We build robots for welding cells and need an arm for small and medium steel parts.
Our customers supply the cell, controller cabinet, welding power source and wire drum.

We ask for the design of a six-axis arc welding arm, complete with wire feeder and MIG torch.

1. Reach 1440 mm to the wrist centre; payload 12 kg at the tool face, torch included.
2. Continuous load moments at the wrist: 20 N m about roll and bend, 10 N m about twist.
3. Speeds: swivel 260, shoulder 230, elbow 260, roll 470, bend 470, twist 700°/s.
4. Total travel, in the same order: at least 300, 220, 210, 270, 200 and 360°.
5. The wire returns to a taught point within 0.1 mm.
6. The last 400 mm before the tool face must enter a 300 mm round opening and roll there. The 26 mm torch cable mustn't snag.
7. Welding at 350 A with 1.2 mm wire. Welding potential mustn't reach the arm's metal.
8. A bumped torch stops the arm and gives way by 20 mm at the wire.
9. Swivel, shoulder and elbow need mechanical end stops that withstand their drives' full push. All axes hold when power fails, and know their position after six months switched off.
10. The floor plate has four M16 anchors on a 260 mm square and two 12 mm pins, 138 mm ahead of centre and 170 mm apart. The tool face has a 62 mm pilot, eight M4 threads and a 4 mm pin hole on a 56 mm circle.
11. Mass up to 200 kg. Supply 200 V three-phase, 1.5 kW on average.
12. Spatter, fume and grinding dust, 0 to 45 °C; protection IP54.
13. 3,000 a year. It is a middle-priced product: price counts, but so does time out of service.
14. We turn, mill, grind, cut gears, work sheet, weld, paint and assemble. Regular suppliers cast, forge, extrude, stamp and mould metals, plastics and rubber, and sell drives, bearings and cables.

The designer's answer:

**Where the torch cable goes**

The cable decides the layout. If it runs outside, it passes about 69 mm from the bend axis: 56 mm of wrist and half a 26 mm cable. Over 200° of bend it must then pay out 0.069 × 3.49 = 0.24 m of slack, and that loop would hang inside a 300 mm opening. So the cable goes through the middle. I keep 50 mm clear through the roll shaft, the wrist and the tool flange.

The wrist motors could sit behind the elbow and drive through nested tubes. Each tube adds its wall and a thin bearing, together about 25 mm of diameter. Round a 50 mm bore, two of them would take the roll bearing from 90 to about 110 mm bore, with more gears to add play. I choose a fork instead. Both wrist motors lie crosswise in its root, above the cable, with one toothed belt in each prong. Over its covers the fork is 194 mm wide and it rises 90 mm above the roll axis, so it turns within 2 × √(97² + 90²) = 265 mm.

The lower arm stands on one side of the shoulder and elbow. A double-sided arm would need a second bearing at each joint and would take the place of the motors. The cycloidal reducers have main bearings of their own, so one side is enough, and each motor sits on its axis opposite the arm.

Reach follows from the links: 155 mm forward, 614 mm of lower arm, then √(640² + 200²) = 670 mm to the wrist, which makes 1440 mm.

**Holding it out at arm's length**

Shoulder, stretched level, with estimated masses: arm 20 kg at 0.30 m, elbow and feeder 33 at 0.65, fork 12.5 at 1.04, wrist 3 at 1.3, cables 6 at 0.6 and payload 12 at 1.45. That makes about 640 N m. A 2.6 kW motor through 121:1 gives 8.3 × 121 × 0.8 = 803 N m, which the reducer limits to 780. The peak is 1700 N m. Twelve M10 screws hold the arm by friction: 12 × 48 kN × 0.15 × 0.056 m = 4800 N m.

The elbow carries about 180 N m. A 1.5 kW motor and 105:1 give 4.9 × 105 × 0.8 = 410. The swivel lifts nothing, so it gets the same motor through 110:1, for 430 N m. Its reducer is hollow, because the harness rises through it.

Roll has a 200 W motor, a 50:1 strain wave reducer and gears of 48 and 72 teeth: 0.64 × 75 × 0.67 = 32 N m against 20. Two angular contact bearings of 90 mm bore, 74 mm apart, carry the shaft. Bend has 150 W, a 1.5:1 belt and 50:1: 0.48 × 75 × 0.67 = 24 N m. The load takes 20, the wrist's own weight about 1.5, and a full twist load up to 10 × 18/70 = 2.6 through its mitre gear, so this axis has nothing in hand. Twist has a 7:1 gearhead, a 1.5:1 belt, a mitre pair and 18 teeth on 70, 41:1 in all, for 14 N m.

The ratios also fit the speeds. Roll and bend need 470/6 × 75 = 5875 rpm of the 6000 available. The twist motor must also make up for the bend: 4764 + 822 = 5586 rpm.

**Castings, covers and turned parts**

Base and turret don't swing out with the load, so they are iron, sand-cast: grey for the base, ductile for the turret, whose walls carry the shoulder. Lower arm, elbow housing, fork and wrist body are A356, heat-treated. Iron at the same walls would weigh about 2.7 times as much, and the shoulder has no torque for that. These shapes are hollow or forked and are cast round sand cores, which rules out pressure die casting. Most outer walls have 1.2 to 1.5° of draft, and most seats are left with 2 to 3 mm to mill.

The hood, the side lid and the two prong covers are open dishes. At 3,000 of each a year they pay for dies in A380, with 2.5 mm walls and 3° of draft. Feeder bracket, cable clamps and motor plates are laser-cut steel. Shafts are turned from 42CrMo4 and ground where bearings and seals run.

**Play at the wire**

The wire's end lies about 456 mm ahead of the wrist centre and 75 mm off the twist axis. Roll pinion and twist gear are each split, with the halves clamped against opposite flanks. Run-out still leaves 0.02 mm at the teeth. On the roll gear's 54 mm radius that is 1.3 minutes of arc, or 0.17 mm at the wire with the wrist bent square. Twist keeps about 6 minutes, 3 from the mitre pair, 2 from the split gear and 1 from the gearhead: 0.13 mm. The swivel's pinion and centre gear aren't split. Their 0.16 mm of play, on a 78 mm radius and ahead of 32.54:1, moves the wire of the stretched arm by 0.12 mm.

**Cables that turn**

The harness rises through the swivel and comes back in a free loop; 1080 mm of it shares 170° either way. Shoulder and elbow have loops on the arm's right side. Through the roll, the wrist motors' leads form one flat cable, coiled 7.25 turns round a coated guide pipe. Over ±150° its radius goes from 33.1 to 29.5 mm, in a room of 34 to 28.5. The torch cable runs inside the pipe.

**Keeping the arc out of the arm**

The torch's brass holder is live. A flanged phenolic sleeve separates it from the hollow shock sensor, its screws stand in ceramic bushes and its locating pin is ceramic. The shortest way from the holder to the arm, through air or over a surface, is 3.5 mm. The feeder's drive sits on an insulating plate. The neck is a copper core in glass sleeving inside a dead brass jacket, so the nozzle is dead too.

**Bought parts, assembly and service**

Motors with brakes and absolute encoders, reducers, bearings, seals, belts, feeder and shock sensor are bought. Assembly goes upward: base, swivel reducer and turret, shoulder, lower arm, elbow. Fork and wrist are built on a bench, with guide pipe and coil inside, and the roll shaft is then drawn into the elbow. Harness, feeder and torch follow. Belts are reached under the prong covers. Each encoder board has two battery sockets, so the new cell is in before the old one comes out.

**Against the brief**

- Reach 1440 mm: met. Payload 12 kg: met by the static torques; acceleration is to be tested.
- Wrist moments: met for roll and twist, 32 and 14 N m. Not shown for bend: its 24 N m covers the 21.5 it needs alone, but a full twist load takes the rest, and servo motors are rated in air of up to 40 °C, which the closed fork will pass. The motor's heat is to be worked out before release, and bend may need a stronger one.
- Speeds: met by motor speed; under load to be tested.
- Travel: met, 340, 245, 235, 300, 225 and 420°.
- Wire within 0.1 mm: missed where the load on the gears reverses, by roll (0.17), twist (0.13) and swivel (0.12); the other three axes and the swivel's reducer are to be tested. The swivel's gears must mesh closer. The rest is the price of gears beside a clear bore: even at half the run-out, roll's 0.08 and twist's 0.11 mm could add up. Will the buyer take this play, or pay for drives without it?
- Opening: met, 265 mm over the last 478 mm. Cable life is to be tested.
- 350 A: to be tested for heat. Insulation: met by layout; to be tested for voltage.
- Bump: to be tested; 5° at 279 mm gives 24 mm. The sensor's bores and angles are my order sizes, to be checked on the unit bought.
- End stops: met for the drive's push at the swivel, 1190/0.170 = 7 kN, which loads the pin to 115 MPa, a third of its yield. Open for 1700/0.145 = 12 kN at the shoulder and 1020/0.107 = 9.5 kN at the elbow: what the M16 stop screws' threads bear in the cast aluminium must be calculated first. The stretched arm's weight can add 640/0.145 = 4.4 kN at the shoulder and 180/0.107 = 1.7 kN at the elbow, which is to be tested. Missed for a full-speed run into the swivel stop, which bends its soft pin and may overload turret, shoulder reducer and lower arm; the robot is then out of service until they are checked. A cracked arm could fall on someone, so this stop must yield further at less force, yet above 7 kN; both are to be worked out, and may use up some of the 40° of travel to spare. At shoulder and elbow such a run is left to the controller's limits and the brakes; the manual demands that the customer's controller has safety-rated limits there, which trip earlier the faster the axis turns. Slow moves then keep their travel. The brakes' torque, and the angle in which they stop a falling arm, must be settled before those limits can be set.
- Holding without power: brakes on all six motors; to be tested.
- Position memory: met, 2600 mAh / 0.3 mA = 8700 h, where six months are 4400.
- Floor and tool patterns: met.
- Mass: met. The budget is 162 kg; the pieces may come to about 173 kg without cables, or 179 of the 200 allowed with 6 kg of them, to be weighed.
- 200 V supply: met. 1.5 kW average: to be tested on a real cycle.
- IP54, and spatter on the outer cables: to be tested. Heat: the roll bearings' 0.06 mm shrink fit in aluminium lasts to about 68 °C; housing temperature at 45 °C is to be tested.
- Price: not costed. Time out of service: unknown until the changes of belt, motor and torch cable are timed.

One more weak spot is mine. The fork's top wall may hold a shrinkage void beside the motor window, so the first casting gets sectioned. The chamfering tool can't reach the rims of the two rear anchor seats where they face the cable box. Left sharp, they could cut a hand at the anchors, so they are filed blunt by hand before the base is painted.

**Open points**

The model below doesn't have these yet, and its release waits for all five:

- a softer swivel stop
- closer swivel gears
- a bend motor that is shown to bear its load in the fork's heat
- stop screws whose threads are shown to hold at shoulder and elbow
- the buyer's answer on play at the wire

design.py (build123d, millimetres) builds the pieces and their assembly, and ends with product, the parts list, where each made piece names the folder of its shop programs. Its other words: bodies: what moves as one, the first standing still; joins: how the copies of a body hold; joints: a tree, each at 0 in the pose drawn; couples: gears, screws, belts and cables; cables: drawn only; order: each copy with the way it comes from, and how far; show: about six seconds of the product at work; stands: false if it is held, hung or bolted down; mounted: what a wall, door or bench holds; along: threaded on before the wire is fixed; yearly: how many are made in a year; spec: the ratings, loads, sizes and flows of such a product; drives: what moves each axis; tools: tool points with their payload. Part 1 of 5:

FILE: design.py
"""Six-axis arc welding arm with a hollow upper arm: 1440 mm reach, 12 kg payload, with wire feeder and MIG torch."""

import math
from bisect import bisect
from collections import namedtuple
from functools import cache
from itertools import accumulate

from build123d import *


# Each link has its own frame: x forward, y to the robot's left, z up, with the lower arm upright and the upper arm level.
# A point on a face is given by the two coordinates that lie in the face; an outline by its corner circles (u, v, radius).


def ring(circle, count, first=0, about=(0, 0)):
    """Points spaced evenly on a bolt circle."""
    turns = [math.radians(first + 360 * k / count) for k in range(count)]
    return [(about[0] + circle / 2 * math.cos(t), about[1] + circle / 2 * math.sin(t)) for t in turns]


def polar(radius, angle, about=(0, 0)):
    return ring(2 * radius, 1, angle, about)[0]


def grid(us, vs, about=(0, 0)):
    return [(about[0] + u, about[1] + v) for u in us for v in vs]


def oblong(u0, u1, v0, v1, r):
    """The corner circles of a rounded rectangle."""
    return [(u1 - r, v0 + r, r), (u1 - r, v1 - r, r), (u0 + r, v1 - r, r), (u0 + r, v0 + r, r)]


def inset(corners, by):
    return [(u, v, r - by) for u, v, r in corners]


def steps(start, *lands):
    """A stepped profile of (diameter, level) points, from lands given as (diameter, end)."""
    starts = [start, *(end for _, end in lands)]
    return [point for (d, end), begin in zip(lands, starts) for point in ((d, begin), (d, end))]


# Machined features. side: the way the face looks; top, floor and level are coordinates along that axis.
Flat = namedtuple("Flat", "side span level")
Pocket = namedtuple("Pocket", "side corners top floor fitted", defaults=(False,))
Bore = namedtuple("Bore", "side points d top floor cored lead island", defaults=(0, 0, 0))
Drill = namedtuple("Drill", "side points d top floor reamed", defaults=(False,))
Tap = namedtuple("Tap", "side points d top depth")
Round = namedtuple("Round", "outside inside reliefs", defaults=((), ()))
Gear = namedtuple("Gear", "module teeth start end")

# ---------------------------------------------------------------- axes and pose
SHOULDER = (155, 450)
LOWER_ARM, ELBOW_RISE, UPPER_ARM, FLANGE_REACH = 614, 200, 640, 100
POSE = {"swivel": 0, "shoulder": -15, "elbow": -33, "roll": -58, "bend": -13, "twist": 60}
RANGE = {"swivel": (-170, 170), "shoulder": (-90, 155), "elbow": (-85, 150), "roll": (-150, 150), "bend": (-135, 90), "twist": (-210, 210)}

# ---------------------------------------------------------------- shop standards
ORIGIN = (0, 0)
CENTRE = [ORIGIN]
DRAFT, STOCK, LEAD = 1.5, 3, 0.5
EDGE_BREAK = 0.35  # taken off the cut edges that a hand meets; the milled ones are drawn square
SLIP, TIGHT, FIRM, SNUG = 0.04, 0.02, 0.01, 0.006  # off a pilot's diameter; interference of a hub, of a bearing's inner and of its outer ring
SHRUNK = 0.06  # of a large outer ring, which stays tight in aluminium up to 68 C
BACKLASH = 0.04  # of the module, off each spur gear's teeth
PITCH = {3: 0.5, 4: 0.7, 5: 0.8, 6: 1, 8: 1.25, 10: 1.5, 12: 1.75, 16: 2}
TAP_DRILL = {3: 2.5, 4: 3.3, 5: 4.2, 6: 5, 8: 6.8, 10: 8.5, 12: 10.2, 16: 14}
CLEAR = {3: 3.4, 4: 4.5, 5: 5.5, 6: 6.6, 8: 9, 10: 11}
HEAD = {3: (5.5, 2.5), 4: (7, 3), 5: (8.5, 4), 6: (10, 5), 8: (13, 6), 10: (16, 8), 12: (18, 10), 16: (24, 14)}  # ISO 4762: head, key
KEY = {8: (3, 1.2), 11: (4, 1.5), 14: (5, 2), 19: (6, 2.5), 22: (6, 2.5)}  # by shaft: width, height above it; 8 takes the 3 mm key of servo shafts
COVER_WALL, COVER_DRAFT, COVER_SEAT = 2.5, 3, 3
# Each joint has a notch in both its links, which line up at zero. They give the motor's turn; its encoder gives the rest
MARK_WIDE, MARK_DEEP, MARK_LONG = 4, 2.5, 6

# ---------------------------------------------------------------- bought drives
Motor = namedtuple("Motor", "frame circle screw holes pilot spigot shaft reach flange stator brake encoder socket end_screw")
LARGE_MOTOR = Motor(130, 145, 8, 4, 110, 5, 22, 50, 12, 105, 45, 40, 20, 8)
MAIN_MOTOR = Motor(100, 115, 6, 4, 95, 3, 19, 40, 10, 80, 38, 32, 20, 6)
ROLL_MOTOR = Motor(60, 70, 5, 4, 50, 3, 14, 26, 6, 52, 24, 20, 16, 5)
WRIST_MOTOR = Motor(40, 46, 4, 2, 30, 2.5, 8, 18, 5, 58, 24, 20, 0, 3)
POWER, SIGNAL = 0, 1
SHAFT_COLLAR = 5  # from a motor's flange to the shoulder of its shaft
HUB_PROUD = 0.3  # a hub stands over its shaft's end, so that the end screw clamps it
ENCODER_SOCKET = 12  # smaller than any power socket, so that the two leads of a motor can't be crossed
OUTLET, OUTLET_HIGH = 9, 6  # the wrist's motors have leads in place of sockets
RATING_PLATE = (18, 56)
GEARHEAD_LENGTH, GEARHEAD_RATIO = 30, 7

# The reducers have the outside sizes and masses of their frames. At 48 kN a screw and a friction of 0.15, the carriers' screws hold
# 4800 N m at the shoulder and 2950 at the elbow, 2.8 times the peak torque
# A cycloidal reducer: its flange bears at z = 0, its spigot lies below, its carrier's face at z = height.
Cycloid = namedtuple("Cycloid", "outside flange pilot spigot height carrier case_circle case_screw case_count out_circle out_screw out_count ratio")
SWIVEL_REDUCER = Cycloid(222, 20, 182, 12, 58, 146, 202, 10, 8, 118, 10, 8, 32.54)
SHOULDER_REDUCER = Cycloid(189, 18, 160, 16, 46, 134, 174, 8, 16, 112, 10, 12, 121)
ELBOW_REDUCER = Cycloid(159, 16, 134, 16, 40, 110, 147, 6, 16, 82, 10, 10, 105)
CENTRE_TUBE = (60, 49, 54)  # outside, bore, height over the flange; its top has a seat for a 6808 bearing
CENTRE_GEAR = Gear(2, 78, -34, -20)
CORD, CARRIER_RING = 2, 58  # of the O-rings, which are squeezed by a fifth; the bore of the one on a carrier's face
CARRIER_THREAD, INPUT_GEAR_END = 23, 30
CARRIER_DOWEL, DOWEL, TORCH_DOWEL, BEND_DOWEL, CERAMIC_PIN = (8, 20), (5, 16), (4, 10), (4, 10), (4, 24)
DOWEL_FLOAT = 1  # a dowel beside a pilot or another dowel stands in a slot that points at it, with this much room each way
PLUG_LENGTH = 30

# The strain wave reducer of roll and bend: its flange bears at z = 0.
WAVE_OUTSIDE, WAVE_FLANGE, WAVE_PILOT, WAVE_BODY, WAVE_HUB, WAVE_HEIGHT, WAVE_RECESS, WAVE_RATIO = 82, 7, 63, 16, 38, 19, 56, 50
WAVE_CASE_HOLES, WAVE_OUT_HOLES = ring(71, 8, 22.5), ring(22, 6)
WAVE_SEAT, WAVE_OUT_SCREW = 3, 5  # what its counterbores leave of the flange; the thread in its hub
WAVE_CAM, WAVE_LIP, WAVE_FLOOR = 48, -4, 7.4  # the generator's diameter; the floors of the case's recess and of the cup
WAVE_BEARINGS = {"6801": WAVE_LIP, "685": WAVE_FLOOR}  # of the bend's input shaft, one on each side of its generator
ROLL_CUP, BEND_CUP = -2.5, 1.1  # the cups' mouths

BEARINGS = {"71918": (90, 125, 18), "6810": (50, 65, 7), "6901": (12, 24, 6), "6001": (12, 28, 8), "6200": (10, 30, 9), "CRBS808": (80, 96, 8),
            "6801": (12, 21, 5), "685": (5, 11, 5), "6808": (40, 52, 7)}
SEATS = {name: sizes[1] - (SHRUNK if sizes[1] > 100 else SNUG) for name, sizes in BEARINGS.items()}
SWIVEL_SEAL, ROLL_SEAL, HUB_SEAL, FLANGE_SEAL = (CENTRE_TUBE[0], 75, 8), (100, 125, 12), (72, 84, 7), (85, 94, 5)
PIPE_SEAL, SLEEVE_SEAL = (53.7, 1.78, 56.8), (52, 1.5, 54.5)  # quad rings: bore, cord, and the diameter of their seat
ROLL_SHIM, MITRE_SHIM, INPUT_SPACER = (90, 100, 0.5), (12.1, 15, 0.5), (12.1, 15, 3.5)

# ---------------------------------------------------------------- bought fittings
# The hard stop of shoulder and elbow is the head of a class 12.9 M16 screw in a urethane ring. It meets metal just past each end of the range
STOP_SCREW, STOP_LENGTH, BUFFER, STOP_BOSS, STOP_NOSE, OVERRUN = 16, 25, 32, 36, 10, 2
STOP_THREAD = STOP_LENGTH + 1.5 * PITCH[STOP_SCREW]
TRUNK, HARNESS, WRIST_LEAD = 26, 18, 4  # the harness as far as the turret, and beyond; a small motor's lead
FLAT_CABLE, FLAT_PITCH, WRIST_BUNDLE = 3, 4, 8  # through the roll, the wrist's four leads are one flat cable of 3 x 16; its ends are slit and bundled
BUNDLE, BUNDLE_JACKET = 36, 52  # the welding bundle, and the loose jacket on it beside the feeder
CLIP, CLIP_WIDE, CLIP_REACH, TRUNK_CLIP_REACH = 2, 12, 20, 24
# The wrist motors' in-line connectors lie in pairs, with their screws between them
INLINE_LONG, INLINE_WIDE, INLINE_HIGH, INLINE_FOOT, INLINE_APART, INLINE_SCREWS = 34, 15, 11, 2, 25, 20
TIE_POST, TIE_POST_FLATS, TIE_WIDE, SPACER_STUD = 100, 8, 7.6, 4.7

# ---------------------------------------------------------------- base
FOOT, FOOT_TOP, ANCHOR_SEAT = 300, 20, 18
ANCHORS = grid((-130, 130), (-130, 130))  # for M16 anchor bolts
FOOT_DOWELS = grid((138,), (-85, 85))
DRUM, DRUM_TOP, DRUM_WALL = 284, 147, 11
DECK, DECK_TOP, DECK_HOLE = 76, 95, 64
BOX_END, BOX_HALF, BOX_TOP, BOX_WALL = -272, 100, 122, 9
# A dog cast on the turret meets the swivel's stop pin at 171 degrees either way. The mild pin bears the drive's 7 kN at 115 MPa. In a run at full speed
# it bends at 48 to 61 kN, takes up the arm's 610 J within 32 degrees, still stands before the dog, and is then renewed
STOP_RADIUS, STOP_SEAT, STOP_PIN, STOP_PIN_ENDS, DOG, DOG_TIP = 170, 120, 24, (80, 147), oblong(-19, 19, -11, 11, 3), 137
SWIVEL_STOP = (-STOP_RADIUS, 0)
SOLE_COVER, SOLE_THICK, SOLE_SEAT, SOLE_HOLES = 287, 1.9, 4.5, ring(275, 8, -135)[:7]
PANEL, PANEL_MIDDLE = 4.76, 61
PANEL_OUTLINE = oblong(-93, 93, 7, 115, 8)
PANEL_HOLES = grid((-84, 84), (-39, 0, 39), (0, PANEL_MIDDLE))
CONNECTORS = [(0, 38), (-38, 88)]  # power, signal
CONNECTOR_HOLES, CONNECTOR_WINDOW = grid((-65, 65), (-16, 16)), oblong(-56, 56, -17.5, 17.5, 3)  # size 24B bulkhead housing
SIGNAL_HOLES, SIGNAL_WINDOW = ring(32, 4, 45), 20  # M23 flange socket
CONNECTOR_FLANGE, SIGNAL_FLANGE = 5, 3
CONNECTOR_DEEP, EARTH_POINT, EARTH_LUG = 14, (-50, 64), 0.8
TIE_POINT, TRUNK_AT, TIE_LEVEL = (0, 63.5), (0, 46), BOX_END + TIE_POST - 12
BOARD, BOARD_THICK, SPACER = (44, 56), 1.6, 8
BOARD_HOLES = grid((-18, 18), (-24, 24))
BASE_BOARD, BOARD_SOCKETS, SOCKET_TOP = (42, 80), [(-14, -15.5), *grid((0,), (-8, -15.5, -23))], 6  # the supply's, then three encoders'
# Each board's back-up cell plugs into either of two sockets at its edge, so that the new one is in before the old one comes out
CELL, CELL_LONG, CELL_SOCKETS = 14.5, 50.5, grid((-10.3, 10.3), (-BOARD[1] / 2,))
BASE_CELL, BASE_CELL_LEVEL = (TIE_POINT[0], TIE_POINT[1] + (TIE_POST_FLATS + CELL) / 2), BOX_END + 44

# ---------------------------------------------------------------- turret
TURRET_FACE, RIM, RIM_TOP, DOME, DOME_TOP, GEAR_ROOF = 150, 296, 172, 224, 200, 188
DOME_SLOPE, DOME_WEB = 30, (-70, 70, -140, -70)  # a web fills the gap to the right wall, too narrow for sand
TUB_WALL, TUB_FLOOR, TUB_PARTING = 10, 166, -30
TUB = [  # z, x from and to, y from and to, fullness left and right
    (154, -212, 138, -128, 130, (2.3, 2.6)),
    (215, -210, 162, -117, 130, (2.3, 2.7)),
    (265, -206, 192, -100, 128, (2.3, 3.4)),
    (315, -198, 224, -88, 122, (2.4, 5)),
    (385, -180, 253, -88, 96, (2.5, 7)),
    (465, -155, 258, -88, 62, (2.5, 8)),
]
# The front and the right wall carry the shoulder's hub. Row by row, they thicken inward by this much as they rise to it
TUB_SWELL = [(0, 0), (0, 1), (4, 3), (9, 5), (12, 6), (8, 6)]
HUB_GUSSET = [(186, 265, 5), (260, 400, 5), (140, 355, 5), (170, 316, -30)]  # rounds out the notch between the hub and the front wall
TUB_BACK_CUT = [(-260, 295, 20), (-75, 375, 100), (72, 440, -12), (300, 472, 20), (300, 520, 20), (-260, 520, 20)]
TUB_SIDE_CUT = [(48, 445, 76), (40, 255, -100), (175, 322, 20), (175, 520, 20), (-8, 520, 20)]
SHOULDER_HUB, SHOULDER_SEAM, SHOULDER_SEAT, SHOULDER_MOTOR_FACE = 210, -90, -68, -26
SHOULDER_CORE = 84
SHOULDER_STOP = (145, 110)  # on the lower arm: radius and angle
LIFTING_LUG, LIFTING_TOP = (130, -54), 584
SWIVEL_PINION = Gear(2, 23, 22, MAIN_MOTOR.reach + HUB_PROUD)
SWIVEL_MOTOR_AT, SWIVEL_MOTOR_FACE = (-CENTRE_GEAR.module * (CENTRE_GEAR.teeth + SWIVEL_PINION.teeth) / 2, 0), 208
SWIVEL_NIPPLE, SWIVEL_OUTLET, NIPPLE_SEAT = (40, 55), (35, -45), DOME_TOP - 2  # grease goes in and comes out
SHOULDER_OUTLET = (SHOULDER[0] + 73, SHOULDER[1])
CLIP_LUGS, CLIP_SEAT = grid((-10,), (-59, 96)), 284  # on the right wall for the harness, on the left for the trunk
DOG_SHELF = [(STOP_RADIUS + 18, TURRET_FACE + 5.5, 5), (STOP_RADIUS + 12, 160, 7), (125, 175, 7), (118, TURRET_FACE + 5.5, 5)]
FIN_HOLES, FIN_SEAT, FIN = [(142, 543), (108, 532)], -20, 4.76
FIN_OUTLINE = [(*FIN_HOLES[0], 10), (40, 556, 9), (*FIN_HOLES[1], 11)]

# ---------------------------------------------------------------- lower arm
ELBOW_AT = (0, LOWER_ARM)
SEAM_GAP, ARM_WALL, ARM_PARTING = 2, 7, -108
ELBOW_HUB, ELBOW_SEAM, ELBOW_SEAT = 176, -64, -44
SHANK = [  # z, x from and to, y from and to, fullness
    (0, -102, 102, -141, -94, 6),
    (60, -97, 94, -151, -94, 5.5),
    (130, -81, 62, -158, -94, 5),
    (220, -73, 34, -159, -94, 4.5),
    (330, -72, 24, -153, -90, 4.5),
    (440, -67, 35, -140, -79, 4.5),
    (530, -74, 64, -130, -69, 5),
    (614, -85, 85, -122, -68, 6),
]
SHANK_ROOM = (125, 505)
ARM_WINDOWS, ARM_WINDOW = [(-20, 245), (-18, 425)], (36, 60)
ARM_SWELL = 6  # the wall that the windows pierce is thicker by this much, and carries the arm's torsion round them
ArmHub = namedtuple("ArmHub", "at d reducer seam seat web back tip mark")
ARM_HUBS = [ArmHub(ORIGIN, SHOULDER_HUB, SHOULDER_REDUCER, SHOULDER_SEAM, SHOULDER_SEAT, -129, -146, (-8, 112, 34), 45),
            ArmHub(ELBOW_AT, ELBOW_HUB, ELBOW_REDUCER, ELBOW_SEAM, ELBOW_SEAT, -107, -126, (-6, 522, 30), 180)]
ARM_CLAMPS, CLAMP_SEAT = [(-21, 225), (-21, 375)], -162
ELBOW_STOP = (107, -111)
ARM_STOPS = [(polar(*ELBOW_STOP, ELBOW_AT), ELBOW_SEAM), (polar(*SHOULDER_STOP), SHOULDER_SEAM - SEAM_GAP)]  # place, seat
PRESSURE_RING, PRESSURE_WIDE = 4.76, 24  # spreads each carrier screw's 48 kN over 370 mm2 of the casting: 130 MPa
CLAMP, CLAMP_WIDE, CLAMP_ROOM, CLAMP_SPAN, CLAMP_LENGTH = 1.9, 20, (51, 35), 80, 96  # it squeezes the bundle, which wedges the harness into a corner
CLAMPED_HARNESS, CLAMPED_BUNDLE = (-38, -190), (-13, -181.4)
SHEET_RADIUS, CLAMP_HOLE = 2, 7
GUARD, GUARD_BACK, GUARD_FRONT, GUARD_ENDS, GUARD_HIGH, GUARD_CORNER = 1.9, -72, 33, (185, 415), 30, 22

# ---------------------------------------------------------------- elbow
ROLL_AT = (0, ELBOW_RISE)
ROLL_GEAR, ROLL_PINION = Gear(1.5, 72, 123.5, 139), Gear(1.5, 48, 123, 131)  # the pinion is two such halves
ROLL_PINION_STEP = 8.5
ROLL_DRIVE_AT = (-ROLL_GEAR.module * (ROLL_GEAR.teeth + ROLL_PINION.teeth) / 2, ELBOW_RISE)
HEAD_OUTLINE = [(*ROLL_AT, 76), (-100, 230, 43), (-100, 170, 43)]
HOOD_END, PLATE_BACK, HEAD_BACK, HEAD_FRONT, NOSE_END, NOSE = 60, 106, 122, 240, 248, 138
REAR_BEARING, FRONT_BEARING = 142, 216
WEB_OUTLINE, WEB_RIGHT, WEB_LEFT = [(0, 0, 83), (226, 120, 10), (226, 165, 10), (136, 165, 10), (114, 126, -12)], -58, 42
ELBOW_OUTLET = (0, -58)
WEB_POCKET, WEB_FLOOR = [(112, 34, 13), (184, 104, 9), (122, 88, 13)], 16
LID_OUTLINE, LID_SEAT, LID_DEPTH = oblong(126, 236, 132, 268, 36), -146, 17
LID_ROOM, LID_ROOM_FLOOR = [(190, 182, 36), (190, 218, 36), (168, 236, 18), (168, 162, 18)], -76
LID_HOLES = [(136, 156), (136, 244), (220, 148), (220, 252)]
ELBOW_BOARD, POST_TOP = (187, ELBOW_RISE), -124
CELL_CLIP = (141, 182)
LEAD_WAY = (-100, 153)
ELBOW_CLIP = (LEAD_WAY[0] + CLIP_REACH, 140)
HOOD_PAIRS = {"twist feed": (0, 249), "bend feed": (0, 151)}  # each wrist motor has a power and an encoder connector of its own
PLATE_HOLES = [*ring(139, 6, 30, ROLL_AT)[:2], ring(139, 8, 0, ROLL_AT)[7], (-64, 258), (-62, 146), (-126, 240), (-128, 164)]
PLATE_DOWELS = [(69, ELBOW_RISE), (-100, 256)]
HOOD_HOLES = [(42, 238), (42, 162), (-52, 252), (-52, 148)]
HOOD_WINDOW, HOOD_NOTCH = oblong(-34, 34, -34, 34, 18), 24
# The roll motor's leads are laid into an open notch of the hood's rim, in a slit grommet, and are plugged in outside
GROMMET_AT, GROMMET_NOTCH, GROMMET_GROOVE = (-141.3, 177), [(0, 9, 7), (0, -9, 8)], 4
BOOT_FLANGE, BOOT_DEEP, BOOT_SQUEEZE, BOOT_LIP, BOOT_STRETCH = 2, 4, 0.3, 1, 3  # its lip is stretched 5% over the motor
ADAPTER_BACK = 85
# A bush in the fork puts the guide pipe's nose on the roll axis. Its tail floats in a seal in the flange, which takes its place from the pipe
# before it is screwed down; the tip of one screw keeps the pipe from turning and sliding
PIPE, PIPE_WALL, PIPE_ENDS, PIPE_NOSE, PIPE_HOLES = 53.975, 1.6, (48.5, 311), 294, ring(66, 4, 45)
PIPE_FLANGE_BACK, PIPE_KEY_AT, PIPE_SEAL_ROOM = 46, 53, 2.4
BRACKET_HOLES, BRACKET_SEAT = [(66, 82), (96, 88), (88, 58)], 39
TOP_CLAMP, TOP_CLAMP_SEAT = (174, -62), 278
ROLL_NIPPLE, ROLL_OUTLET = (138, -30), (133, -86)

# ---------------------------------------------------------------- wire feeder
BRACKET, BRACKET_RADIUS, SHELF, SHELF_ROOT, SHELF_EDGE = 9.53, 19, (-306, -84), 78, 134
FEEDER_X, FEEDER_Y, FEEDER_Z = (-325, -72), (23, 137), (112, 294)
FEEDER_HOLES = grid((-290, -115), (91, 121))
FEEDER_INLET, FEEDER_OUTLET, FEEDER_END = -260, -20, 8
FEEDER_RIVET = (120, 244)
FEEDER_END_HOLES, FEEDER_DRIVE_HOLES, FEEDER_DRIVE_FACE = grid((31, 129), (122, 286)), [(-203, 161), (-203, 234), (-132, 158)], 8
BRACKET_OUTLINE = [(88, 58, 11), (96, 87, 12), (40, 87, 12), (-60, 113, -30), (SHELF[0], 68.5, 14.5), (-80, 65, 20), (-46, 34, -20), (58, 34, -20)]
RELIEF, RELIEF_AT = 8, 83  # radius and height of the relief where the shelf's bend ends on the loaded strip, which bellies out under it
SHELF_RELIEF = [(SHELF[1] + RELIEF, RELIEF_AT, RELIEF), (0, FEEDER_Z[0], RELIEF), (SHELF[1] + RELIEF, FEEDER_Z[0], RELIEF)]
# The drive is at welding potential: a plate and three bushes keep it and its screws apart from the case, and so from the arm
FEEDER_DRIVE_BACK, FEEDER_BUSH, FEEDER_BUSH_HEAD = FEEDER_Y[0] - 3, 8, 3

# ---------------------------------------------------------------- fork
WRIST_AT = (UPPER_ARM, 0)
FORK_ROOT, NECK, ROOT_WALL_END = 262, 136, 282
FORK_OUTLINE = [(*WRIST_AT, 57), (400, -10, 100), (295, 60, 30), (295, -14, 30)]
FORK_DRAFT, FORK_WALL = 1.2, 7
SLOT_HALF, PRONG_FLOOR, PRONG_SEAT, PRONG_RIM, PRONG_COVER = 64, 70, 72, 83, 14
SLOT = [(457, 0, 42), (545, 40 - SLOT_HALF, 40), (720, 10 - SLOT_HALF, 10), (720, SLOT_HALF - 10, 10), (545, SLOT_HALF - 40, 40)]
TUNNEL, TUNNEL_START, MOTOR_WINDOW = 52, 296, oblong(284, 394, 33, 75, 3)
PIPE_BUSH_END = TUNNEL_START + 8  # the bush shuts the groove of the seal ahead of it
PRONG_LEAD_WAY, PRONG_PAIR, FORK_TIE = (374, -15), (425, -15), 304
TUNNEL_OUTSIDE = TUNNEL + 10
TIED_LEADS = (-(TUNNEL_OUTSIDE + WRIST_BUNDLE) / 2, 0)
# The flat cable is heat-set into a spiral, which keeps its turns round and shares the motion as a spring does. It is put on the PTFE-coated pipe on the bench,
# and the shaft's bore is lined. Over the roll's range its radius goes from 33.1 to 29.5, in a room of 34 to 28.5
COIL_TURNS, COIL_RADIUS, COIL_START, COIL_ENDS = 7.25, 31.2, 35, (REAR_BEARING, 272)
COIL_TIES, COIL_TIE_WIDE, COIL_LINER = (112, 126), 4.8, 0.5
COIL_TAIL = [polar((PIPE + FLAT_CABLE) / 2, 8 * (1.5 - lead)) for lead in range(4)]
COVER_OUTLINE = inset(FORK_OUTLINE, 1.8)
COVER_HOLES = [(274, 30), (339, 81), (470, 72), (585, 56), (688, 0), (585, -46), (450, -41), (315, -35)]
COVER_BOSS = 9.5  # slim enough to be fed through the rim as the casting freezes
ROOT_HOLES, ROOT_PILOT = ring(114, 8, 22.5), 84

BELT_PITCH, BELT_WIDE, BELT_BACK, BELT_SINK = 5, 9, 1.7, 0.57  # HTD 5M
SMALL_PULLEY, LARGE_PULLEY, BEND_BELT, TWIST_BELT = 20, 30, 800, 675
PULLEY_FLANGE, PULLEY_TEETH, PULLEY_END = 7.5, 8.5, WRIST_MOTOR.reach + HUB_PROUD  # from the prong's seat
PULLEY_SHAFT = 11  # of the large pulleys
PULLEY_BORES = {SMALL_PULLEY: WRIST_MOTOR.shaft, LARGE_PULLEY: PULLEY_SHAFT}
GROOVE, GROOVE_DEPTH, PULLEY_DISC, DISC_OUTSIDE = 3.3, 2.2, 1.21, 36
TOOTH_TIP = 0.5  # the radius of an HTD 5M pulley's tips, which clears the root of the belt's teeth
MOTOR_RISE, MOTOR_PLATE = 54, 4.76
MOTOR_PLATE_OUTLINE, MOTOR_PLATE_SLOTS = oblong(-24, 24, -46, 22, 6), [(-14, -29), (14, -29), (0, -39)]


def pitch_radius(teeth):
    return teeth * BELT_PITCH / (2 * math.pi)


def motor_place(belt):
    """Where a wrist motor stands when its belt is taut."""
    small, large = pitch_radius(SMALL_PULLEY), pitch_radius(LARGE_PULLEY)
    free = belt - math.pi * (small + large)
    centres = (free + math.sqrt(free**2 - 8 * (large - small) ** 2)) / 4
    return (UPPER_ARM - math.sqrt(centres**2 - MOTOR_RISE**2), MOTOR_RISE)


BEND_MOTOR_AT, TWIST_MOTOR_AT = motor_place(BEND_BELT), motor_place(TWIST_BELT)

# ---------------------------------------------------------------- wrist
EAR_OUTLINE, EAR_INSIDE, EAR_FACE = [(0, 0, 45), (50, -24, 6), (50, 24, 6)], 26, 62
EAR_PAD, EAR_PAD_TOP = oblong(-8, 6, -56, -33, 3), 48
WRIST_OUTLINE = oblong(-EAR_FACE, EAR_FACE, -56, 56, 28)
YOKE_CORE, YOKE_BACK, YOKE_FRONT, FLANGE_BEARING, WRIST_FRONT, RING_FRONT = 48, 44, 58, 81, 89, 96
HEAD_FACE = WRIST_FRONT - 0.15  # the flange bearing stands over it even at its least width, so that the ring nips it
YOKE_HOLES, YOKE_DOWELS, RING_HOLES = grid((-46, 46), (-40, 40)), grid((0,), (-46, 46)), ring(104, 6)
HOLLOW, TOOL_PILOT, TOOL_HOLES, TOOL_PIN = 50, 62, ring(56, 8), polar(28, 22.5)
FLANGE_GEAR, TWIST_PINION = Gear(1, 70, 61.5, 69), Gear(1, 18, 61, 77)  # the gear is two such halves
FLANGE_GEAR_STEP, FLANGE_GEAR_BORE, FLANGE_GEAR_HOLES = FLANGE_GEAR.end - FLANGE_GEAR.start, 54, ring(60, 6, 7.5)
FLANGE_GEAR_SEAT, SLEEVE_END, SLEEVE_STEP = FLANGE_GEAR.end + FLANGE_GEAR_STEP, 46, 59
SLEEVE_GROOVE = (52, 54)  # shut on both sides; the ground land runs 4.5 past it either way
TWIST_PINION_BORE = 9.5  # shrunk on its ground seat, it holds 40 N m: seven times the peak
TRANSFER_AT = (FLANGE_GEAR.module * (FLANGE_GEAR.teeth + TWIST_PINION.teeth) / 2, 0)
TRANSFER_BEARINGS, INPUT_BEARINGS = (18, 49), (61, 70.5)
TRUNNION_PILOT, TRUNNION_BEARING, TRUNNION_FACE = 32, 65, 74
TRUNNION_HOLES = [ring(40, 6)[k] for k in (1, 2, 4, 5)]
MITRE_MODULE, MITRE_TEETH, MITRE_ANGLE, MITRE_ADDENDUM, MITRE_DEDENDUM = 2, 12, 25, 1.7, 2.3
MITRE_BACKLASH = 0.01  # of the module: the pair is shimmed to 0.04 of play, which is 3 minutes of arc at the flange and 0.07 at the wire
MITRE_BLANK = [(18, 7.4), (26.4, 10.8), (19, 14.5), (15, 14.5)]  # from the apex of the pitch cone
MITRE_RECESS = steps(7.4, (16, 10.6))
SHAFT_KEY = (KEY[PULLEY_SHAFT][0], 12)  # it bears on 10 x 1.5: 69 MPa at the peak torque

# ---------------------------------------------------------------- torch
MOUNT_END, SENSOR_END, HOLDER_END, NUT_END = 160, 198, 265, 279
MOUNT_BORE, MOUNT_SEAT, SENSOR_SEAT, SENSOR_HOLES = 45, 132, 170, ring(62, 4, 22.5)
NECK_TUBE, NECK_WALL = 15.875, 3.4  # the live core
JACKET, JACKET_WALL, JACKET_PITCH = 20.637, 1.6, 25.4 / 20  # the dead outer tube, 13/16-20 UNEF at the nozzle
NECK_START, NECK_FIRST, NECK_RADIUS, NECK_ANGLE, NECK_LAST = 225, 92, 100, 35, 45
DIFFUSER_END, TIP_END = 22, 43  # from the neck's end
NUT_FLATS = (36, 271)
NECK_TAP, HOLDER_START, HOLDER_FLANGE, HOLDER_NOSE, JACKET_START = 14, 171, 210, 273, 276
HOLDER_SPIGOT, HOLDER_RIM, HOLDER_BODY, NUT_THREAD, NUT_THREAD_END = 28, 54, 34, 24, 274.5  # M24 x 1
CABLE_PLUG, TAIL_THREAD, TAIL_PITCH, TAIL_END = (135, 180), 22, 1.5, 184  # the torch cable's plug is screwed tight against the holder's tail
# The holder is live. A flanged sleeve lines the hollow sensor and covers its face, the screws stand in ceramic bushes, and the pin is ceramic:
# no metal joins the holder to the arm, and the shortest way from one to the other is 3.5
SENSOR_BORE, LINING_START, HOLDER_SEAT, HOLDER_COVER = 33, 130, 204, 58
# The sleeve is centred in the sensor's tilting flange alone. Behind that it is slimmer, and swings clear of the sensor's case, its leads and the mount
SENSOR_FLANGE, SENSOR_ROOM, LINING_TAIL, SENSOR_LEAD = 183, 40, 31, 1.2
HOLDER_BUSH, HOLDER_BUSH_LONG, HOLDER_BUSH_HEAD = 6.5, 10, 2.5
SENSOR_PIN, HOLDER_PIN, HOLDER_HOLES = polar(31, 67.5), polar(22, 60), ring(44, 3)  # pins clock the torch from the flange to its holder
HOLDER_PIN_START = SENSOR_END - 4.2  # bonded into the holder, and shut in between the sensor and the sleeve's shoulder
NECK_SCREW_AT, NECK_SCREW_LENGTH, NECK_DIMPLE = 231, 10, 4  # a cone point in a dimple finds the neck's turn before it is clamped
# The neck stands on the metal floor of its seat. Two screws of 4 kN draw the slit seat shut on it: 35 MPa over 1200 mm2 for the current,
# and a hold of 25 N m, where 100 N at the wire makes 7.5
NECK_SEAT, SLIT, CROSS_CUT, PINCH_SEAT, PINCH_HOLES = 15.92, 1.5, 237, 7, grid((-12,), (245, 256))
SLIT_PATH = [(-32, level, 25) for level in (CROSS_CUT + SLIT, HOLDER_NOSE + 25)]  # the slit runs out with its saw's radius
GAS_WAY, GAS_RING, GAS_RING_RECESS, GAS_RING_ROOM = 9, (10, 1.5), 13.5, 1.2  # each ring lies in a recess of the holder
DIFFUSER_START, JACKET_END, INSULATOR_END, NOZZLE_START, JACKET_THREAD = -12, -4, 3, -24, 23  # from the neck's end

# ---------------------------------------------------------------- turned profiles: (diameter, level)
SWIVEL_PINION_BLANK = Round(steps(SHAFT_COLLAR, (34, SWIVEL_PINION.start), (50, SWIVEL_PINION.end)), steps(SHAFT_COLLAR, (MAIN_MOTOR.shaft, SWIVEL_PINION.end)))
SWIVEL_STOP_PIN = Round(steps(STOP_PIN_ENDS[0], (STOP_PIN + 2 * TIGHT, STOP_PIN_ENDS[1])))
# The front bearing is tight on its seat alone; the rear one slides, so that the gear's screws preload the pair.
ROLL_SHAFT = Round(steps(139, (90 - FIRM, FRONT_BEARING - 3), (90 + FIRM, 234), (ROLL_SEAL[0], NOSE_END + SEAM_GAP), (132, FORK_ROOT), (ROOT_PILOT - SLIP, 266)),
                   steps(139, (72, 266)), [(89, 162, FRONT_BEARING - 1)])
ROLL_HUB_END = REAR_BEARING - ROLL_SHIM[2]
ROLL_GEAR_BLANK = Round(steps(114, (HUB_SEAL[0], ROLL_GEAR.start), (111, ROLL_GEAR.end), (99, ROLL_HUB_END)), steps(114, (68, 139), (90, ROLL_HUB_END)))
ROLL_GEAR_HOLES, ROLL_GEAR_SEAT, ROLL_PINION_SEAT = ring(81, 8), 129, PLATE_BACK + WAVE_HEIGHT + ROLL_PINION_STEP
ROLL_PINION_BLANK = Round(steps(ROLL_PINION.start, (75, ROLL_PINION.end), (WAVE_HUB - SLIP / 2, ROLL_PINION_SEAT)),
                          steps(ROLL_PINION.start, (WAVE_HUB, PLATE_BACK + WAVE_HEIGHT), (12, ROLL_PINION_SEAT)))
ADAPTER = Round(steps(ADAPTER_BACK, (84, PLATE_BACK - WAVE_FLANGE), (WAVE_RECESS - SLIP, 101)), steps(ADAPTER_BACK, (ROLL_MOTOR.pilot, 101)))
ADAPTER_SEAT = 90
GUIDE_PIPE = Round([*steps(PIPE_ENDS[0], (PIPE, PIPE_NOSE), (PIPE_SEAL[0], PIPE_ENDS[1] - 2)), (PIPE_SEAL[0] - 1.2, PIPE_ENDS[1])])
PIPE_FLANGE = Round(steps(PIPE_FLANGE_BACK, (75, HOOD_END)),
                    steps(PIPE_FLANGE_BACK, (HOLLOW, PIPE_ENDS[0] - 0.5), (PIPE + 0.3, HOOD_END - PIPE_SEAL_ROOM), (PIPE_SEAL[2], HOOD_END)))
PIPE_BUSH = Round(steps(TUNNEL_START, (PIPE_SEAL[2] + SHRUNK, PIPE_BUSH_END)), steps(TUNNEL_START, (PIPE_SEAL[0] + SHRUNK + 0.1, PIPE_BUSH_END)))
TRUNNION = Round(steps(59, (TRUNNION_PILOT - SLIP, EAR_FACE), (50 + TIGHT / 2, PRONG_SEAT), (54, TRUNNION_FACE), (31, 76.5)), steps(59, (SEATS["6901"], 67), (21, INPUT_BEARINGS[1]), (SEATS["6901"], 76.5)))
# It spreads the bend's six screws of 11.7 kN over 550 mm2 of the casting: 127 MPa. They hold 116 N m, 2.6 times the peak, and a dowel clocks the joint
BEND_RING_THICK, BEND_PIN = 4, polar(15, 30)
BEND_RING = Round(steps(0, (30.8, BEND_RING_THICK)), steps(0, (5, BEND_RING_THICK)))
MITRE_SHIMS = (16.5, 32.5)  # the first sets the mesh, the second keeps the pulley off the outer ring
MITRE_INPUT = Round([*MITRE_BLANK, *steps(0, (15, MITRE_SHIMS[0]), (12 + FIRM, 32.8), (PULLEY_SHAFT - FIRM, PRONG_SEAT - TRANSFER_AT[0] + WRIST_MOTOR.reach))[1:]], MITRE_RECESS)
TRANSFER_SHAFT = Round([*MITRE_BLANK, *steps(0, (15, 18), (12 + FIRM, 49), (10 + FIRM, YOKE_FRONT - 0.5), (TWIST_PINION_BORE + TIGHT, 76.5))[1:]], MITRE_RECESS)
INPUT_KEY = 33.3
TWIST_PINION_BLANK = Round(steps(YOKE_FRONT, (14, TWIST_PINION.start), (20, TWIST_PINION.end)), steps(YOKE_FRONT, (TWIST_PINION_BORE, TWIST_PINION.end)))
FLANGE_GEAR_BLANK = Round(steps(FLANGE_GEAR.start, (72, FLANGE_GEAR.end)), steps(FLANGE_GEAR.start, (FLANGE_GEAR_BORE, FLANGE_GEAR.end)))
RETAINER = (78.5, 84, 1.1)
TOOL_FLANGE = Round([(SLEEVE_SEAL[0] - 0.8, SLEEVE_END),
                     *steps(SLEEVE_END + 1.5, (SLEEVE_SEAL[0], SLEEVE_STEP), (FLANGE_GEAR_BORE - SLIP / 2, FLANGE_GEAR_SEAT), (66, 78), (80 + TIGHT, WRIST_FRONT),
                            (FLANGE_SEAL[0], RING_FRONT), (TOOL_PILOT - SLIP, FLANGE_REACH))],
                    [(HOLLOW + 0.2, SLEEVE_END), *steps(SLEEVE_END + 0.5, (HOLLOW, FLANGE_REACH))], [(RETAINER[0], FLANGE_BEARING - RETAINER[2], FLANGE_BEARING)])
CLAMP_RING = Round(steps(WRIST_FRONT, (111, RING_FRONT)), steps(WRIST_FRONT, (90, RING_FRONT - FLANGE_SEAL[2]), (FLANGE_SEAL[1], RING_FRONT)))
TORCH_MOUNT = Round(steps(RING_FRONT + 0.5, (74, MOUNT_END)), steps(RING_FRONT + 0.5, (TOOL_PILOT, FLANGE_REACH), (MOUNT_BORE, MOUNT_END)))
HOLDER_INSULATOR = Round(steps(LINING_START, (LINING_TAIL, SENSOR_FLANGE), (SENSOR_BORE - SLIP, SENSOR_END), (HOLDER_COVER, HOLDER_SEAT)),
                         steps(LINING_START, (HOLDER_SPIGOT, HOLDER_SEAT)))
NECK_HOLDER = Round(steps(HOLDER_START, (TAIL_THREAD, TAIL_END), (HOLDER_SPIGOT - SLIP, HOLDER_SEAT), (HOLDER_RIM, HOLDER_FLANGE), (HOLDER_BODY, HOLDER_END - 1.5),
                          (NUT_THREAD, HOLDER_NOSE)),
                    steps(NECK_START - GAS_RING_ROOM, (GAS_RING_RECESS, NECK_START), (NECK_SEAT, HOLDER_NOSE)),
                    [(22.5, HOLDER_END - 1.5, HOLDER_END + 1.5), (HOLDER_SPIGOT, HOLDER_FLANGE, HOLDER_FLANGE + 10), (19.7, TAIL_END - 3, TAIL_END)])
HOLDER_SLEEVE = Round([(HOLDER_COVER, HOLDER_SEAT), (HOLDER_COVER, 218), (50, HOLDER_END)], steps(HOLDER_SEAT, (HOLDER_RIM + 0.3, 218), (42, HOLDER_END)))
NECK_NUT = Round([(48, HOLDER_END), (48, 268), (28, NUT_END)], steps(HOLDER_END, (NUT_THREAD, NUT_THREAD_END), (23, 276.5), (21, NUT_END)))
DIFFUSER = Round(steps(DIFFUSER_START, (10, 0), (17, 2), (14, DIFFUSER_END)), steps(DIFFUSER_START, (6, 9), (5, 12), (6, DIFFUSER_END)), [(8.5, -2, 0)])  # its collar keeps the insulator on
CONTACT_TIP = Round([*steps(14, (6, DIFFUSER_END), (8, 36)), (5, TIP_END)], [(3, 14), (3, 31), (1.4, 31.3), (1.4, TIP_END)], [(4.7, DIFFUSER_END - 2, DIFFUSER_END)])  # M6, for 1.2 mm wire
INSULATOR = Round(steps(JACKET_END, (19.2, INSULATOR_END)), steps(JACKET_END, (16, 0), (17.2, INSULATOR_END)))
NOZZLE = Round([(24, NOZZLE_START), (24, 26), (19, 45)], [*steps(NOZZLE_START, (JACKET, JACKET_END + 2), (19.4, INSULATOR_END), (17.6, 26)), (15.875, 32), (15.875, 45)])


# ================================================================ modelling helpers
AXES = {"X": Vector(1, 0, 0), "Y": Vector(0, 1, 0), "Z": Vector(0, 0, 1)}
SKETCH = {"X": Plane.YZ, "Y": Plane.XZ, "Z": Plane.XY}
UPRIGHT = Plane((0, 0, 0), x_dir=(0, 0, 1), z_dir=(0, 1, 0))  # for lofts that run along z and part across y
CUT = Mode.SUBTRACT


def sign(side):
    return -1 if side[0] == "-" else 1


def way(side):
    return AXES[side[-1]] * sign(side)


def spot(side, point, level):
    """The place of a point on the face at that level."""
    coordinates = list(point)
    coordinates.insert("XYZ".index(side[-1]), level)
    return Vector(*coordinates)


def at(side, point, level, turn=0):
    """A frame on a face, with z the way that the face looks."""
    return Plane(spot(side, point, level), x_dir=SKETCH[side[-1]].x_dir, z_dir=way(side)).location * Rot(0, 0, turn)


def shifted(points, by):
    return [(u + by[0], v + by[1], *rest) for u, v, *rest in points]


def tangents(corners):
    """The straight runs between corner circles that go round anticlockwise; a negative radius is a hollow corner."""
    runs = []
    for (u0, v0, r0), (u1, v1, r1) in zip(corners, [*corners[1:], corners[0]]):
        out = math.atan2(v1 - v0, u1 - u0) - math.acos((r0 - r1) / math.hypot(u1 - u0, v1 - v0))
        runs.append(((u0 + r0 * math.cos(out), v0 + r0 * math.sin(out)), (u1 + r1 * math.cos(out), v1 + r1 * math.sin(out))))
    return runs


def outline(corners):
    """The sketch of arcs and tangents round corner circles."""
    if len(corners) == 1:
        return Face(Wire.make_circle(corners[0][2], Plane((*corners[0][:2], 0))))
    runs, edges = tangents(corners), []
    for (start, end), (after, _) in zip(runs, [*runs[1:], runs[0]]):
        edges += [Edge.make_line(start, end), Edge.make_tangent_arc(end, Vector(end) - Vector(start), after)]
    return Face(Wire(edges))


def disc(d, about=ORIGIN):
    return [(*about, d / 2)]


def pad(corners, axis, start, end, draft=0, edge=0, mode=Mode.ADD):
    """Extrudes an outline from one level to another, drafted toward its end and rounded there."""
    plane = SKETCH[axis[-1]]
    with BuildPart(mode=Mode.PRIVATE) as block:
        extrude(outline(corners), abs(end - start), dir=(0, 0, 1), taper=draft)
        if edge:
            fillet(block.faces().sort_by(Axis.Z)[-1].edges(), edge)
    forward = (end - start) * plane.z_dir.dot(AXES[axis[-1]]) > 0
    add(Pos(spot(axis, ORIGIN, start)) * plane.location * (block.part if forward else block.part.mirror(Plane.XY)), mode=mode)


def spun(profile, axis="Z", about=ORIGIN, mode=Mode.ADD):
    """Revolves a closed profile of (diameter, level) points."""
    points = [spot(axis, (about[0] + d / 2, about[1]), level) for d, level in profile]
    points = [p for p, q in zip(points, [*points[1:], points[0]]) if (p - q).length > 1e-6]
    revolve(Face(Wire.make_polygon(points)), Axis(spot(axis, about, 0), AXES[axis[-1]]), mode=mode)


def solid(profile):
    """Closes a profile on its axis."""
    return [(0, profile[0][1]), *profile, (0, profile[-1][1])]


def tube(bore, outside, start, end):
    return [(bore, start), (outside, start), (outside, end), (bore, end)]


def eased(profile, inside=False):
    """A turned profile with a lead-in chamfer on each of its square outer corners."""
    far = 1000 if inside else 0
    path, points = [(far, profile[0][1]), *profile, (far, profile[-1][1])], []
    for before, (d, z), after in zip(path, path[1:], path[2:]):
        face, land = (before, after) if before[1] == z else (after, before)
        drop = (face[0] - d if inside else d - face[0]) / 2
        if face[1] == z and land[0] == d and drop >= 0.9 and abs(land[1] - z) >= 1.5:
            lead = LEAD if drop > 2 and d > 20 else 0.3
            pair = [(d + (2 if inside else -2) * lead, z), (d, z + math.copysign(lead, land[1] - z))]
            points += pair if face is before else pair[::-1]
        else:
            points.append((d, z))
    return points


def bore_profile(piece):
    """The inside of a turned piece; a blind one ends square."""
    points = eased(piece.inside, inside=True)
    return points if piece.inside[-1][1] == piece.outside[-1][1] else [*points[:-2], piece.inside[-1]]


def turned(piece):
    spun(solid(eased(piece.outside)))
    if piece.inside:
        spun(solid(bore_profile(piece)), mode=CUT)
    for d, start, end in piece.reliefs:
        spun(tube(d, 300, start, end), mode=CUT)


def drill_point(d):
    return d / 2 / math.tan(math.radians(70))


def tap_drill_depth(hole):
    return hole.depth + 2.5 * PITCH[hole.d]


def machine(*features):
    """Cuts faces, pockets, bores and holes."""
    for f in features:
        s = sign(f.side)
        if isinstance(f, Flat):
            pad(oblong(*f.span, 1), f.side, f.level, f.level + s * 4 * STOCK, mode=CUT)
            continue
        if isinstance(f, Pocket):
            pad(f.corners, f.side, f.floor, f.top, mode=CUT)
            continue
        if isinstance(f, Tap):
            core, deep = TAP_DRILL[f.d], tap_drill_depth(f)
            profile = [(0, -deep - drill_point(core)), *steps(-deep, (core, -f.depth), (f.d, 0)), (0, 0)]
        elif isinstance(f, Drill):
            deep = abs(f.top - f.floor)
            profile = [(0, -deep - drill_point(f.d)), *steps(-deep, (f.d, 0)), (0, 0)]
        else:
            deep = abs(f.top - f.floor)
            profile = [(f.island, -deep), (f.d, -deep), (f.d, -f.lead), (f.d + 2 * f.lead, 0), (f.island, 0)]
        with BuildPart(mode=Mode.PRIVATE) as tool:
            spun(profile)
        with Locations(*[at(f.side, point, f.top, 17) for point in f.points]):
            add(tool.part, mode=CUT)

def holes(points, d, start, end, axis="Z"):
    machine(Bore(axis, points, d, max(start, end), min(start, end)))


def zero_mark(side, about, radius, angle, face, long=MARK_LONG):
    """A notch in a rim of that radius, cut in from its face."""
    ends = (radius - MARK_DEEP + MARK_WIDE / 2, radius + MARK_WIDE)
    return Pocket(side, [(*polar(r, angle, about), MARK_WIDE / 2) for r in ends], face, face - sign(side) * long)


def dowel_slot(side, about, pin, d, face, deep):
    """Its flanks clock a joint by the dowel, and leave the centring to the pilot or the other dowel"""
    along = (Vector(pin) - Vector(about)).normalized() * DOWEL_FLOAT
    ends = [(pin[0] + hand * along.X, pin[1] + hand * along.Y, (d + SLIP / 2) / 2) for hand in (-1, 1)]
    return Pocket(side, ends, face, face - sign(side) * deep, True)


def stop_lugs(about, radius, angles, middle, root):
    """The outlines of the two lugs that a stop at that radius meets just past these angles; each is buttressed from its nose's middle down to the root."""
    gap = math.degrees(math.acos((radius**2 + middle**2 - (BUFFER / 2 + STOP_NOSE) ** 2) / (2 * radius * middle))) + OVERRUN
    return [[(*polar(middle, angle + hand * gap, about), STOP_NOSE), (*polar(root, angle + hand * (gap + 16), about), 2 * STOP_NOSE)]
            for angle, hand in zip(sorted(angles), (-1, 1))]


def pair_holes(about=ORIGIN):
    return ring(INLINE_SCREWS, 2, 0, about)


def hexagon(across, start, end, mode=Mode.ADD):
    corners = [(u, v, start) for u, v in ring(across / math.cos(math.pi / 6), 6)]
    extrude(Face(Wire.make_polygon(corners)), end - start, dir=(0, 0, 1), mode=mode)


def slab(x0, x1, y0, y1, z0, z1, mode=Mode.ADD):
    with Locations((x0, y0, z0)):
        Box(x1 - x0, y1 - y0, z1 - z0, align=Align.MIN, mode=mode)


def key(shaft, start, end):
    width, high = KEY[shaft]
    slab(shaft / 2 - 1, shaft / 2 + high, (SLIP / 2 - width) / 2, (width - SLIP / 2) / 2, start, end)


def keyway_top(shaft):
    return shaft / 2 + KEY[shaft][1] + 0.2


def keyway(shaft, start, end):
    slab(0, keyway_top(shaft), -KEY[shaft][0] / 2, KEY[shaft][0] / 2, start, end, CUT)


def half_tooth(module, teeth, radius, pressure=20, backlash=BACKLASH):
    """Half the angle that an involute tooth takes up at a radius."""
    involute = lambda a: math.tan(a) - a
    base = module * teeth / 2 * math.cos(math.radians(pressure))
    return (math.pi / 2 - backlash) / teeth + involute(math.radians(pressure)) - involute(math.acos(min(base / radius, 1)))


def cut_teeth(gear):
    """Cuts the gaps of a spur gear; a tooth stands on +x."""
    pitch = gear.module * gear.teeth / 2
    root, tip = pitch - 1.25 * gear.module, pitch + 1.1 * gear.module
    foot = max(root, pitch * math.cos(math.radians(20)))

    def flank(radius, hand):
        angle = math.pi / gear.teeth - half_tooth(gear.module, gear.teeth, radius)
        return (radius * math.cos(angle), hand * radius * math.sin(angle))

    with BuildSketch(mode=Mode.PRIVATE) as gap:
        with BuildLine():
            for hand in (1, -1):
                ThreePointArc(*[flank(r, hand) for r in (foot, (foot + tip) / 2, tip)])
                if foot > root:
                    Line(flank(root, hand), flank(foot, hand))
            Line(flank(root, 1), flank(root, -1))
            Polyline(flank(tip, 1), (tip + gear.module, 0), flank(tip, -1))
        make_face()
    with BuildSketch(Plane.XY.offset(gear.start), mode=Mode.PRIVATE) as gaps:
        with PolarLocations(0, gear.teeth, 180 / gear.teeth):
            add(gap.sketch)
    extrude(gaps.sketch, gear.end - gear.start, dir=(0, 0, 1), mode=CUT)


def mitre_flank():
    """One flank of a mitre gear's gap on the back cone, from the middle of the root to over the tip; the gap lies on +x."""
    virtual = MITRE_TEETH * math.sqrt(2)
    cone = MITRE_MODULE * virtual / 2
    section = [(-MITRE_DEDENDUM, 0.5)]
    for height in (-1.85, -1.1, -0.4, 0.3, 1, MITRE_ADDENDUM, 2.6):
        angle = math.pi / virtual - half_tooth(MITRE_MODULE, virtual, cone + height, MITRE_ANGLE, MITRE_BACKLASH)
        section.append(((cone + height) * math.cos(angle) - cone, max((cone + height) * math.sin(angle), 1.06)))
    return [Vector((cone + height) / math.sqrt(2), across, (cone - height) / math.sqrt(2)) for height, across in section]


def cut_mitre_teeth():
    heel = [*mitre_flank(), *[Vector(p.X, -p.Y, p.Z) for p in reversed(mitre_flank())]]
    with BuildPart(mode=Mode.PRIVATE) as gap:
        loft([Face(Wire.make_polygon([p * size for p in heel])) for size in (0.55, 1.1)], ruled=True)
    with PolarLocations(0, MITRE_TEETH):
        add(gap.part, mode=CUT)


def section(x, y0, y1, z0, z1, n, mid, slope):
    """A superelliptic section across x, widest at height mid, from where both halves lean in by the draft."""
    y, half, edges = (y0 + y1) / 2, (y1 - y0) / 2, []
    for high, power in zip((z1 - mid, z0 - mid), n):
        lean = min(slope * abs(high), 0.6 * half)
        turns = [k * math.pi / 400 for k in range(401)]
        rise = [abs(math.sin(t)) ** (2 / power) if 0 < k < 400 else 0 for k, t in enumerate(turns)]
        fine = [Vector(x, y + (half - lean * r) * math.copysign(abs(math.cos(t)) ** (2 / power), math.cos(t)), mid + high * r) for t, r in zip(turns, rise)]
        run = [0, *accumulate((b - a).length for a, b in zip(fine, fine[1:]))]
        spots = [(bisect(run, s := run[-1] * k / 12) - 1, s) for k in range(1, 12)]
        points = [fine[0], *(fine[i] + (fine[i + 1] - fine[i]) * ((s - run[i]) / (run[i + 1] - run[i])) for i, s in spots), fine[-1]]
        ways = [Vector(0, -lean, hand * high).normalized() * (run[-1] / 12) for hand in (1, -1)]
        edges.append(Edge.make_spline(points, ways, parameters=list(range(13)), scale=False))
    return Wire(edges)


def even(rows, count=20):
    """Rows at even steps, on curves that pass through the given ones without overshoot."""
    gaps = [b[0] - a[0] for a, b in zip(rows, rows[1:])]
    rates = [[(v - u) / h for u, v in zip(a, b)] for a, b, h in zip(rows, rows[1:], gaps)]
    slopes = [rates[0], *([2 * p * q / (p + q) if p * q > 0 else 0 for p, q in zip(a, b)] for a, b in zip(rates, rates[1:])), rates[-1]]
    out = []
    for i in range(count):
        s, k = i * sum(gaps) / (count - 1), 0
        while k < len(gaps) - 1 and s > gaps[k]:
            s, k = s - gaps[k], k + 1
        t, h = s / gaps[k], gaps[k]
        out.append([(1 + 2 * t) * (1 - t) ** 2 * a + t * (1 - t) ** 2 * h * p + t * t * (3 - 2 * t) * b + t * t * (t - 1) * h * q
                    for a, b, p, q in zip(rows[k], rows[k + 1], slopes[k], slopes[k + 1])])
    return out


def lofted(rows, parting, wall=0):
    """A smooth upright body through rows of sections; with a wall, the room inside it."""
    rows = [(*r[:5], *(r[5] if isinstance(r[5], tuple) else (r[5], r[5]))) for r in rows]
    near = [(rows[max(k - 1, 0)], rows[min(k + 1, len(rows) - 1)]) for k in range(len(rows))]
    rows = [(r[0], *(r[i] + wall * math.hypot(1, (b[i] - a[i]) / (b[0] - a[0])) * (1 if i % 2 else -1) for i in range(1, 5)), *r[5:]) for r, (a, b) in zip(rows, near)]
    return Solid.make_loft([UPRIGHT * section(*r[:5], r[5:], parting, math.tan(math.radians(2 * DRAFT))) for r in even(rows)])


def blend(builder, radius, where):
    """Fillets those of the last feature's new edges whose middle meets a condition."""
    fillet([e for e in builder.edges(Select.NEW) if where(e @ 0.5)], radius)


# ================================================================ base
BASE_UNDER = [
    Flat("-Z", (BOX_END - 10, FOOT / 2 + 2, -FOOT / 2 - 2, FOOT / 2 + 2), 0),
    Bore("-Z", CENTRE, 140, DECK - STOCK, DECK, DECK_HOLE),
    Drill("-Z", ANCHORS, 18, 0, FOOT_TOP + 1),
    Drill("-Z", FOOT_DOWELS, 12, 0, FOOT_TOP + 3, True),
    Bore("-Z", CENTRE, SOLE_COVER + 1, 0, SOLE_SEAT, DRUM - 2 * DRUM_WALL - 2),
    Tap("-Z", SOLE_HOLES, 4, SOLE_SEAT, 8),
]
BASE_ABOVE = [
    Bore("+Z", CENTRE, SWIVEL_REDUCER.carrier, DECK_TOP, TURRET_FACE - SWIVEL_REDUCER.height, DECK_HOLE, LEAD),
    Bore("+Z", ANCHORS, 34, FOOT_TOP + 1, ANCHOR_SEAT, 18),
    Bore("+Z", [SWIVEL_STOP], STOP_BOSS + 4, BOX_TOP, STOP_SEAT),
    Drill("+Z", ring(SWIVEL_REDUCER.out_circle, SWIVEL_REDUCER.out_count), CLEAR[10], DECK_TOP, DECK - 1),
    Bore("+Z", [SWIVEL_STOP], STOP_PIN, STOP_SEAT, STOP_PIN_ENDS[0], 0, 2 * LEAD),
    Drill("+Z", [SWIVEL_STOP], CLEAR[10], STOP_PIN_ENDS[0], DECK - 2 * STOCK - 1),
    zero_mark("+Z", ORIGIN, DRUM / 2 - 4, 90, DRUM_TOP, 2 * MARK_LONG - 3),
]
BASE_BEHIND = [Flat("-X", (-BOX_HALF - 2, BOX_HALF + 2, -2, BOX_TOP + 2), BOX_END), Tap("-X", PANEL_HOLES, 5, BOX_END, 13)]


@cache
def base_skin():
    with BuildPart() as skin:
        pad(disc(DRUM), "Z", 0, DRUM_TOP, DRAFT, 3)
        pad(oblong(BOX_END - 5.5, -60, -BOX_HALF, BOX_HALF, 10), "Z", -STOCK, BOX_TOP, DRAFT, 5)
        blend(skin, 4, lambda p: p.Z > 1)
        pad(oblong(-FOOT / 2, FOOT / 2, -FOOT / 2, FOOT / 2, 16), "Z", -STOCK, FOOT_TOP, DRAFT, 3)
        pad(disc(DRUM - 2 * DRUM_WALL - 4), "Z", DRUM_TOP, DECK_TOP, DRAFT, 6, CUT)  # the reducer's well
    return skin.part


@cache
def base_room():
    """The cable way from the connector panel to the hollow of the swivel"""
    with BuildPart() as room:
        pad(oblong(BOX_WALL + 2 - BOX_HALF, BOX_HALF - BOX_WALL - 2, BOX_WALL, BOX_TOP - BOX_WALL, 6), "X", BOX_END + 10, -70)
        pad(disc(DRUM - 4), "Z", DECK - STOCK, DRUM_TOP, mode=CUT)
        pad([(*SWIVEL_STOP, STOP_PIN + 6), (-DRUM / 2 + 10, 0, STOP_PIN + 16)], "Z", BOX_TOP, DECK - STOCK, DRAFT, mode=CUT)
        pad(disc(DRUM - 2 * DRUM_WALL), "Z", -STOCK - 1, DECK - STOCK, DRAFT)
        pad(disc(DECK_HOLE), "Z", DECK - 2 * STOCK, DECK_TOP + 1)
        pad(oblong(-76, 76, 17, 105, 6), "X", BOX_END - 10, BOX_END + 12)
    return room.part


def make_base():
    with BuildPart() as base:
        add(base_skin())
        add(base_room(), mode=CUT)
        machine(*BASE_UNDER, *BASE_ABOVE, *BASE_BEHIND)
    return base.part


# ================================================================ turret
def case_holes(reducer, about=ORIGIN):
    return ring(reducer.case_circle, reducer.case_count, 180 / reducer.case_count, about)


def carrier_holes(reducer, about=ORIGIN):
    return ring(reducer.out_circle, reducer.out_count, 0, about)


def motor_holes(motor, about=ORIGIN):
    return ring(motor.circle, motor.holes, 45, about)
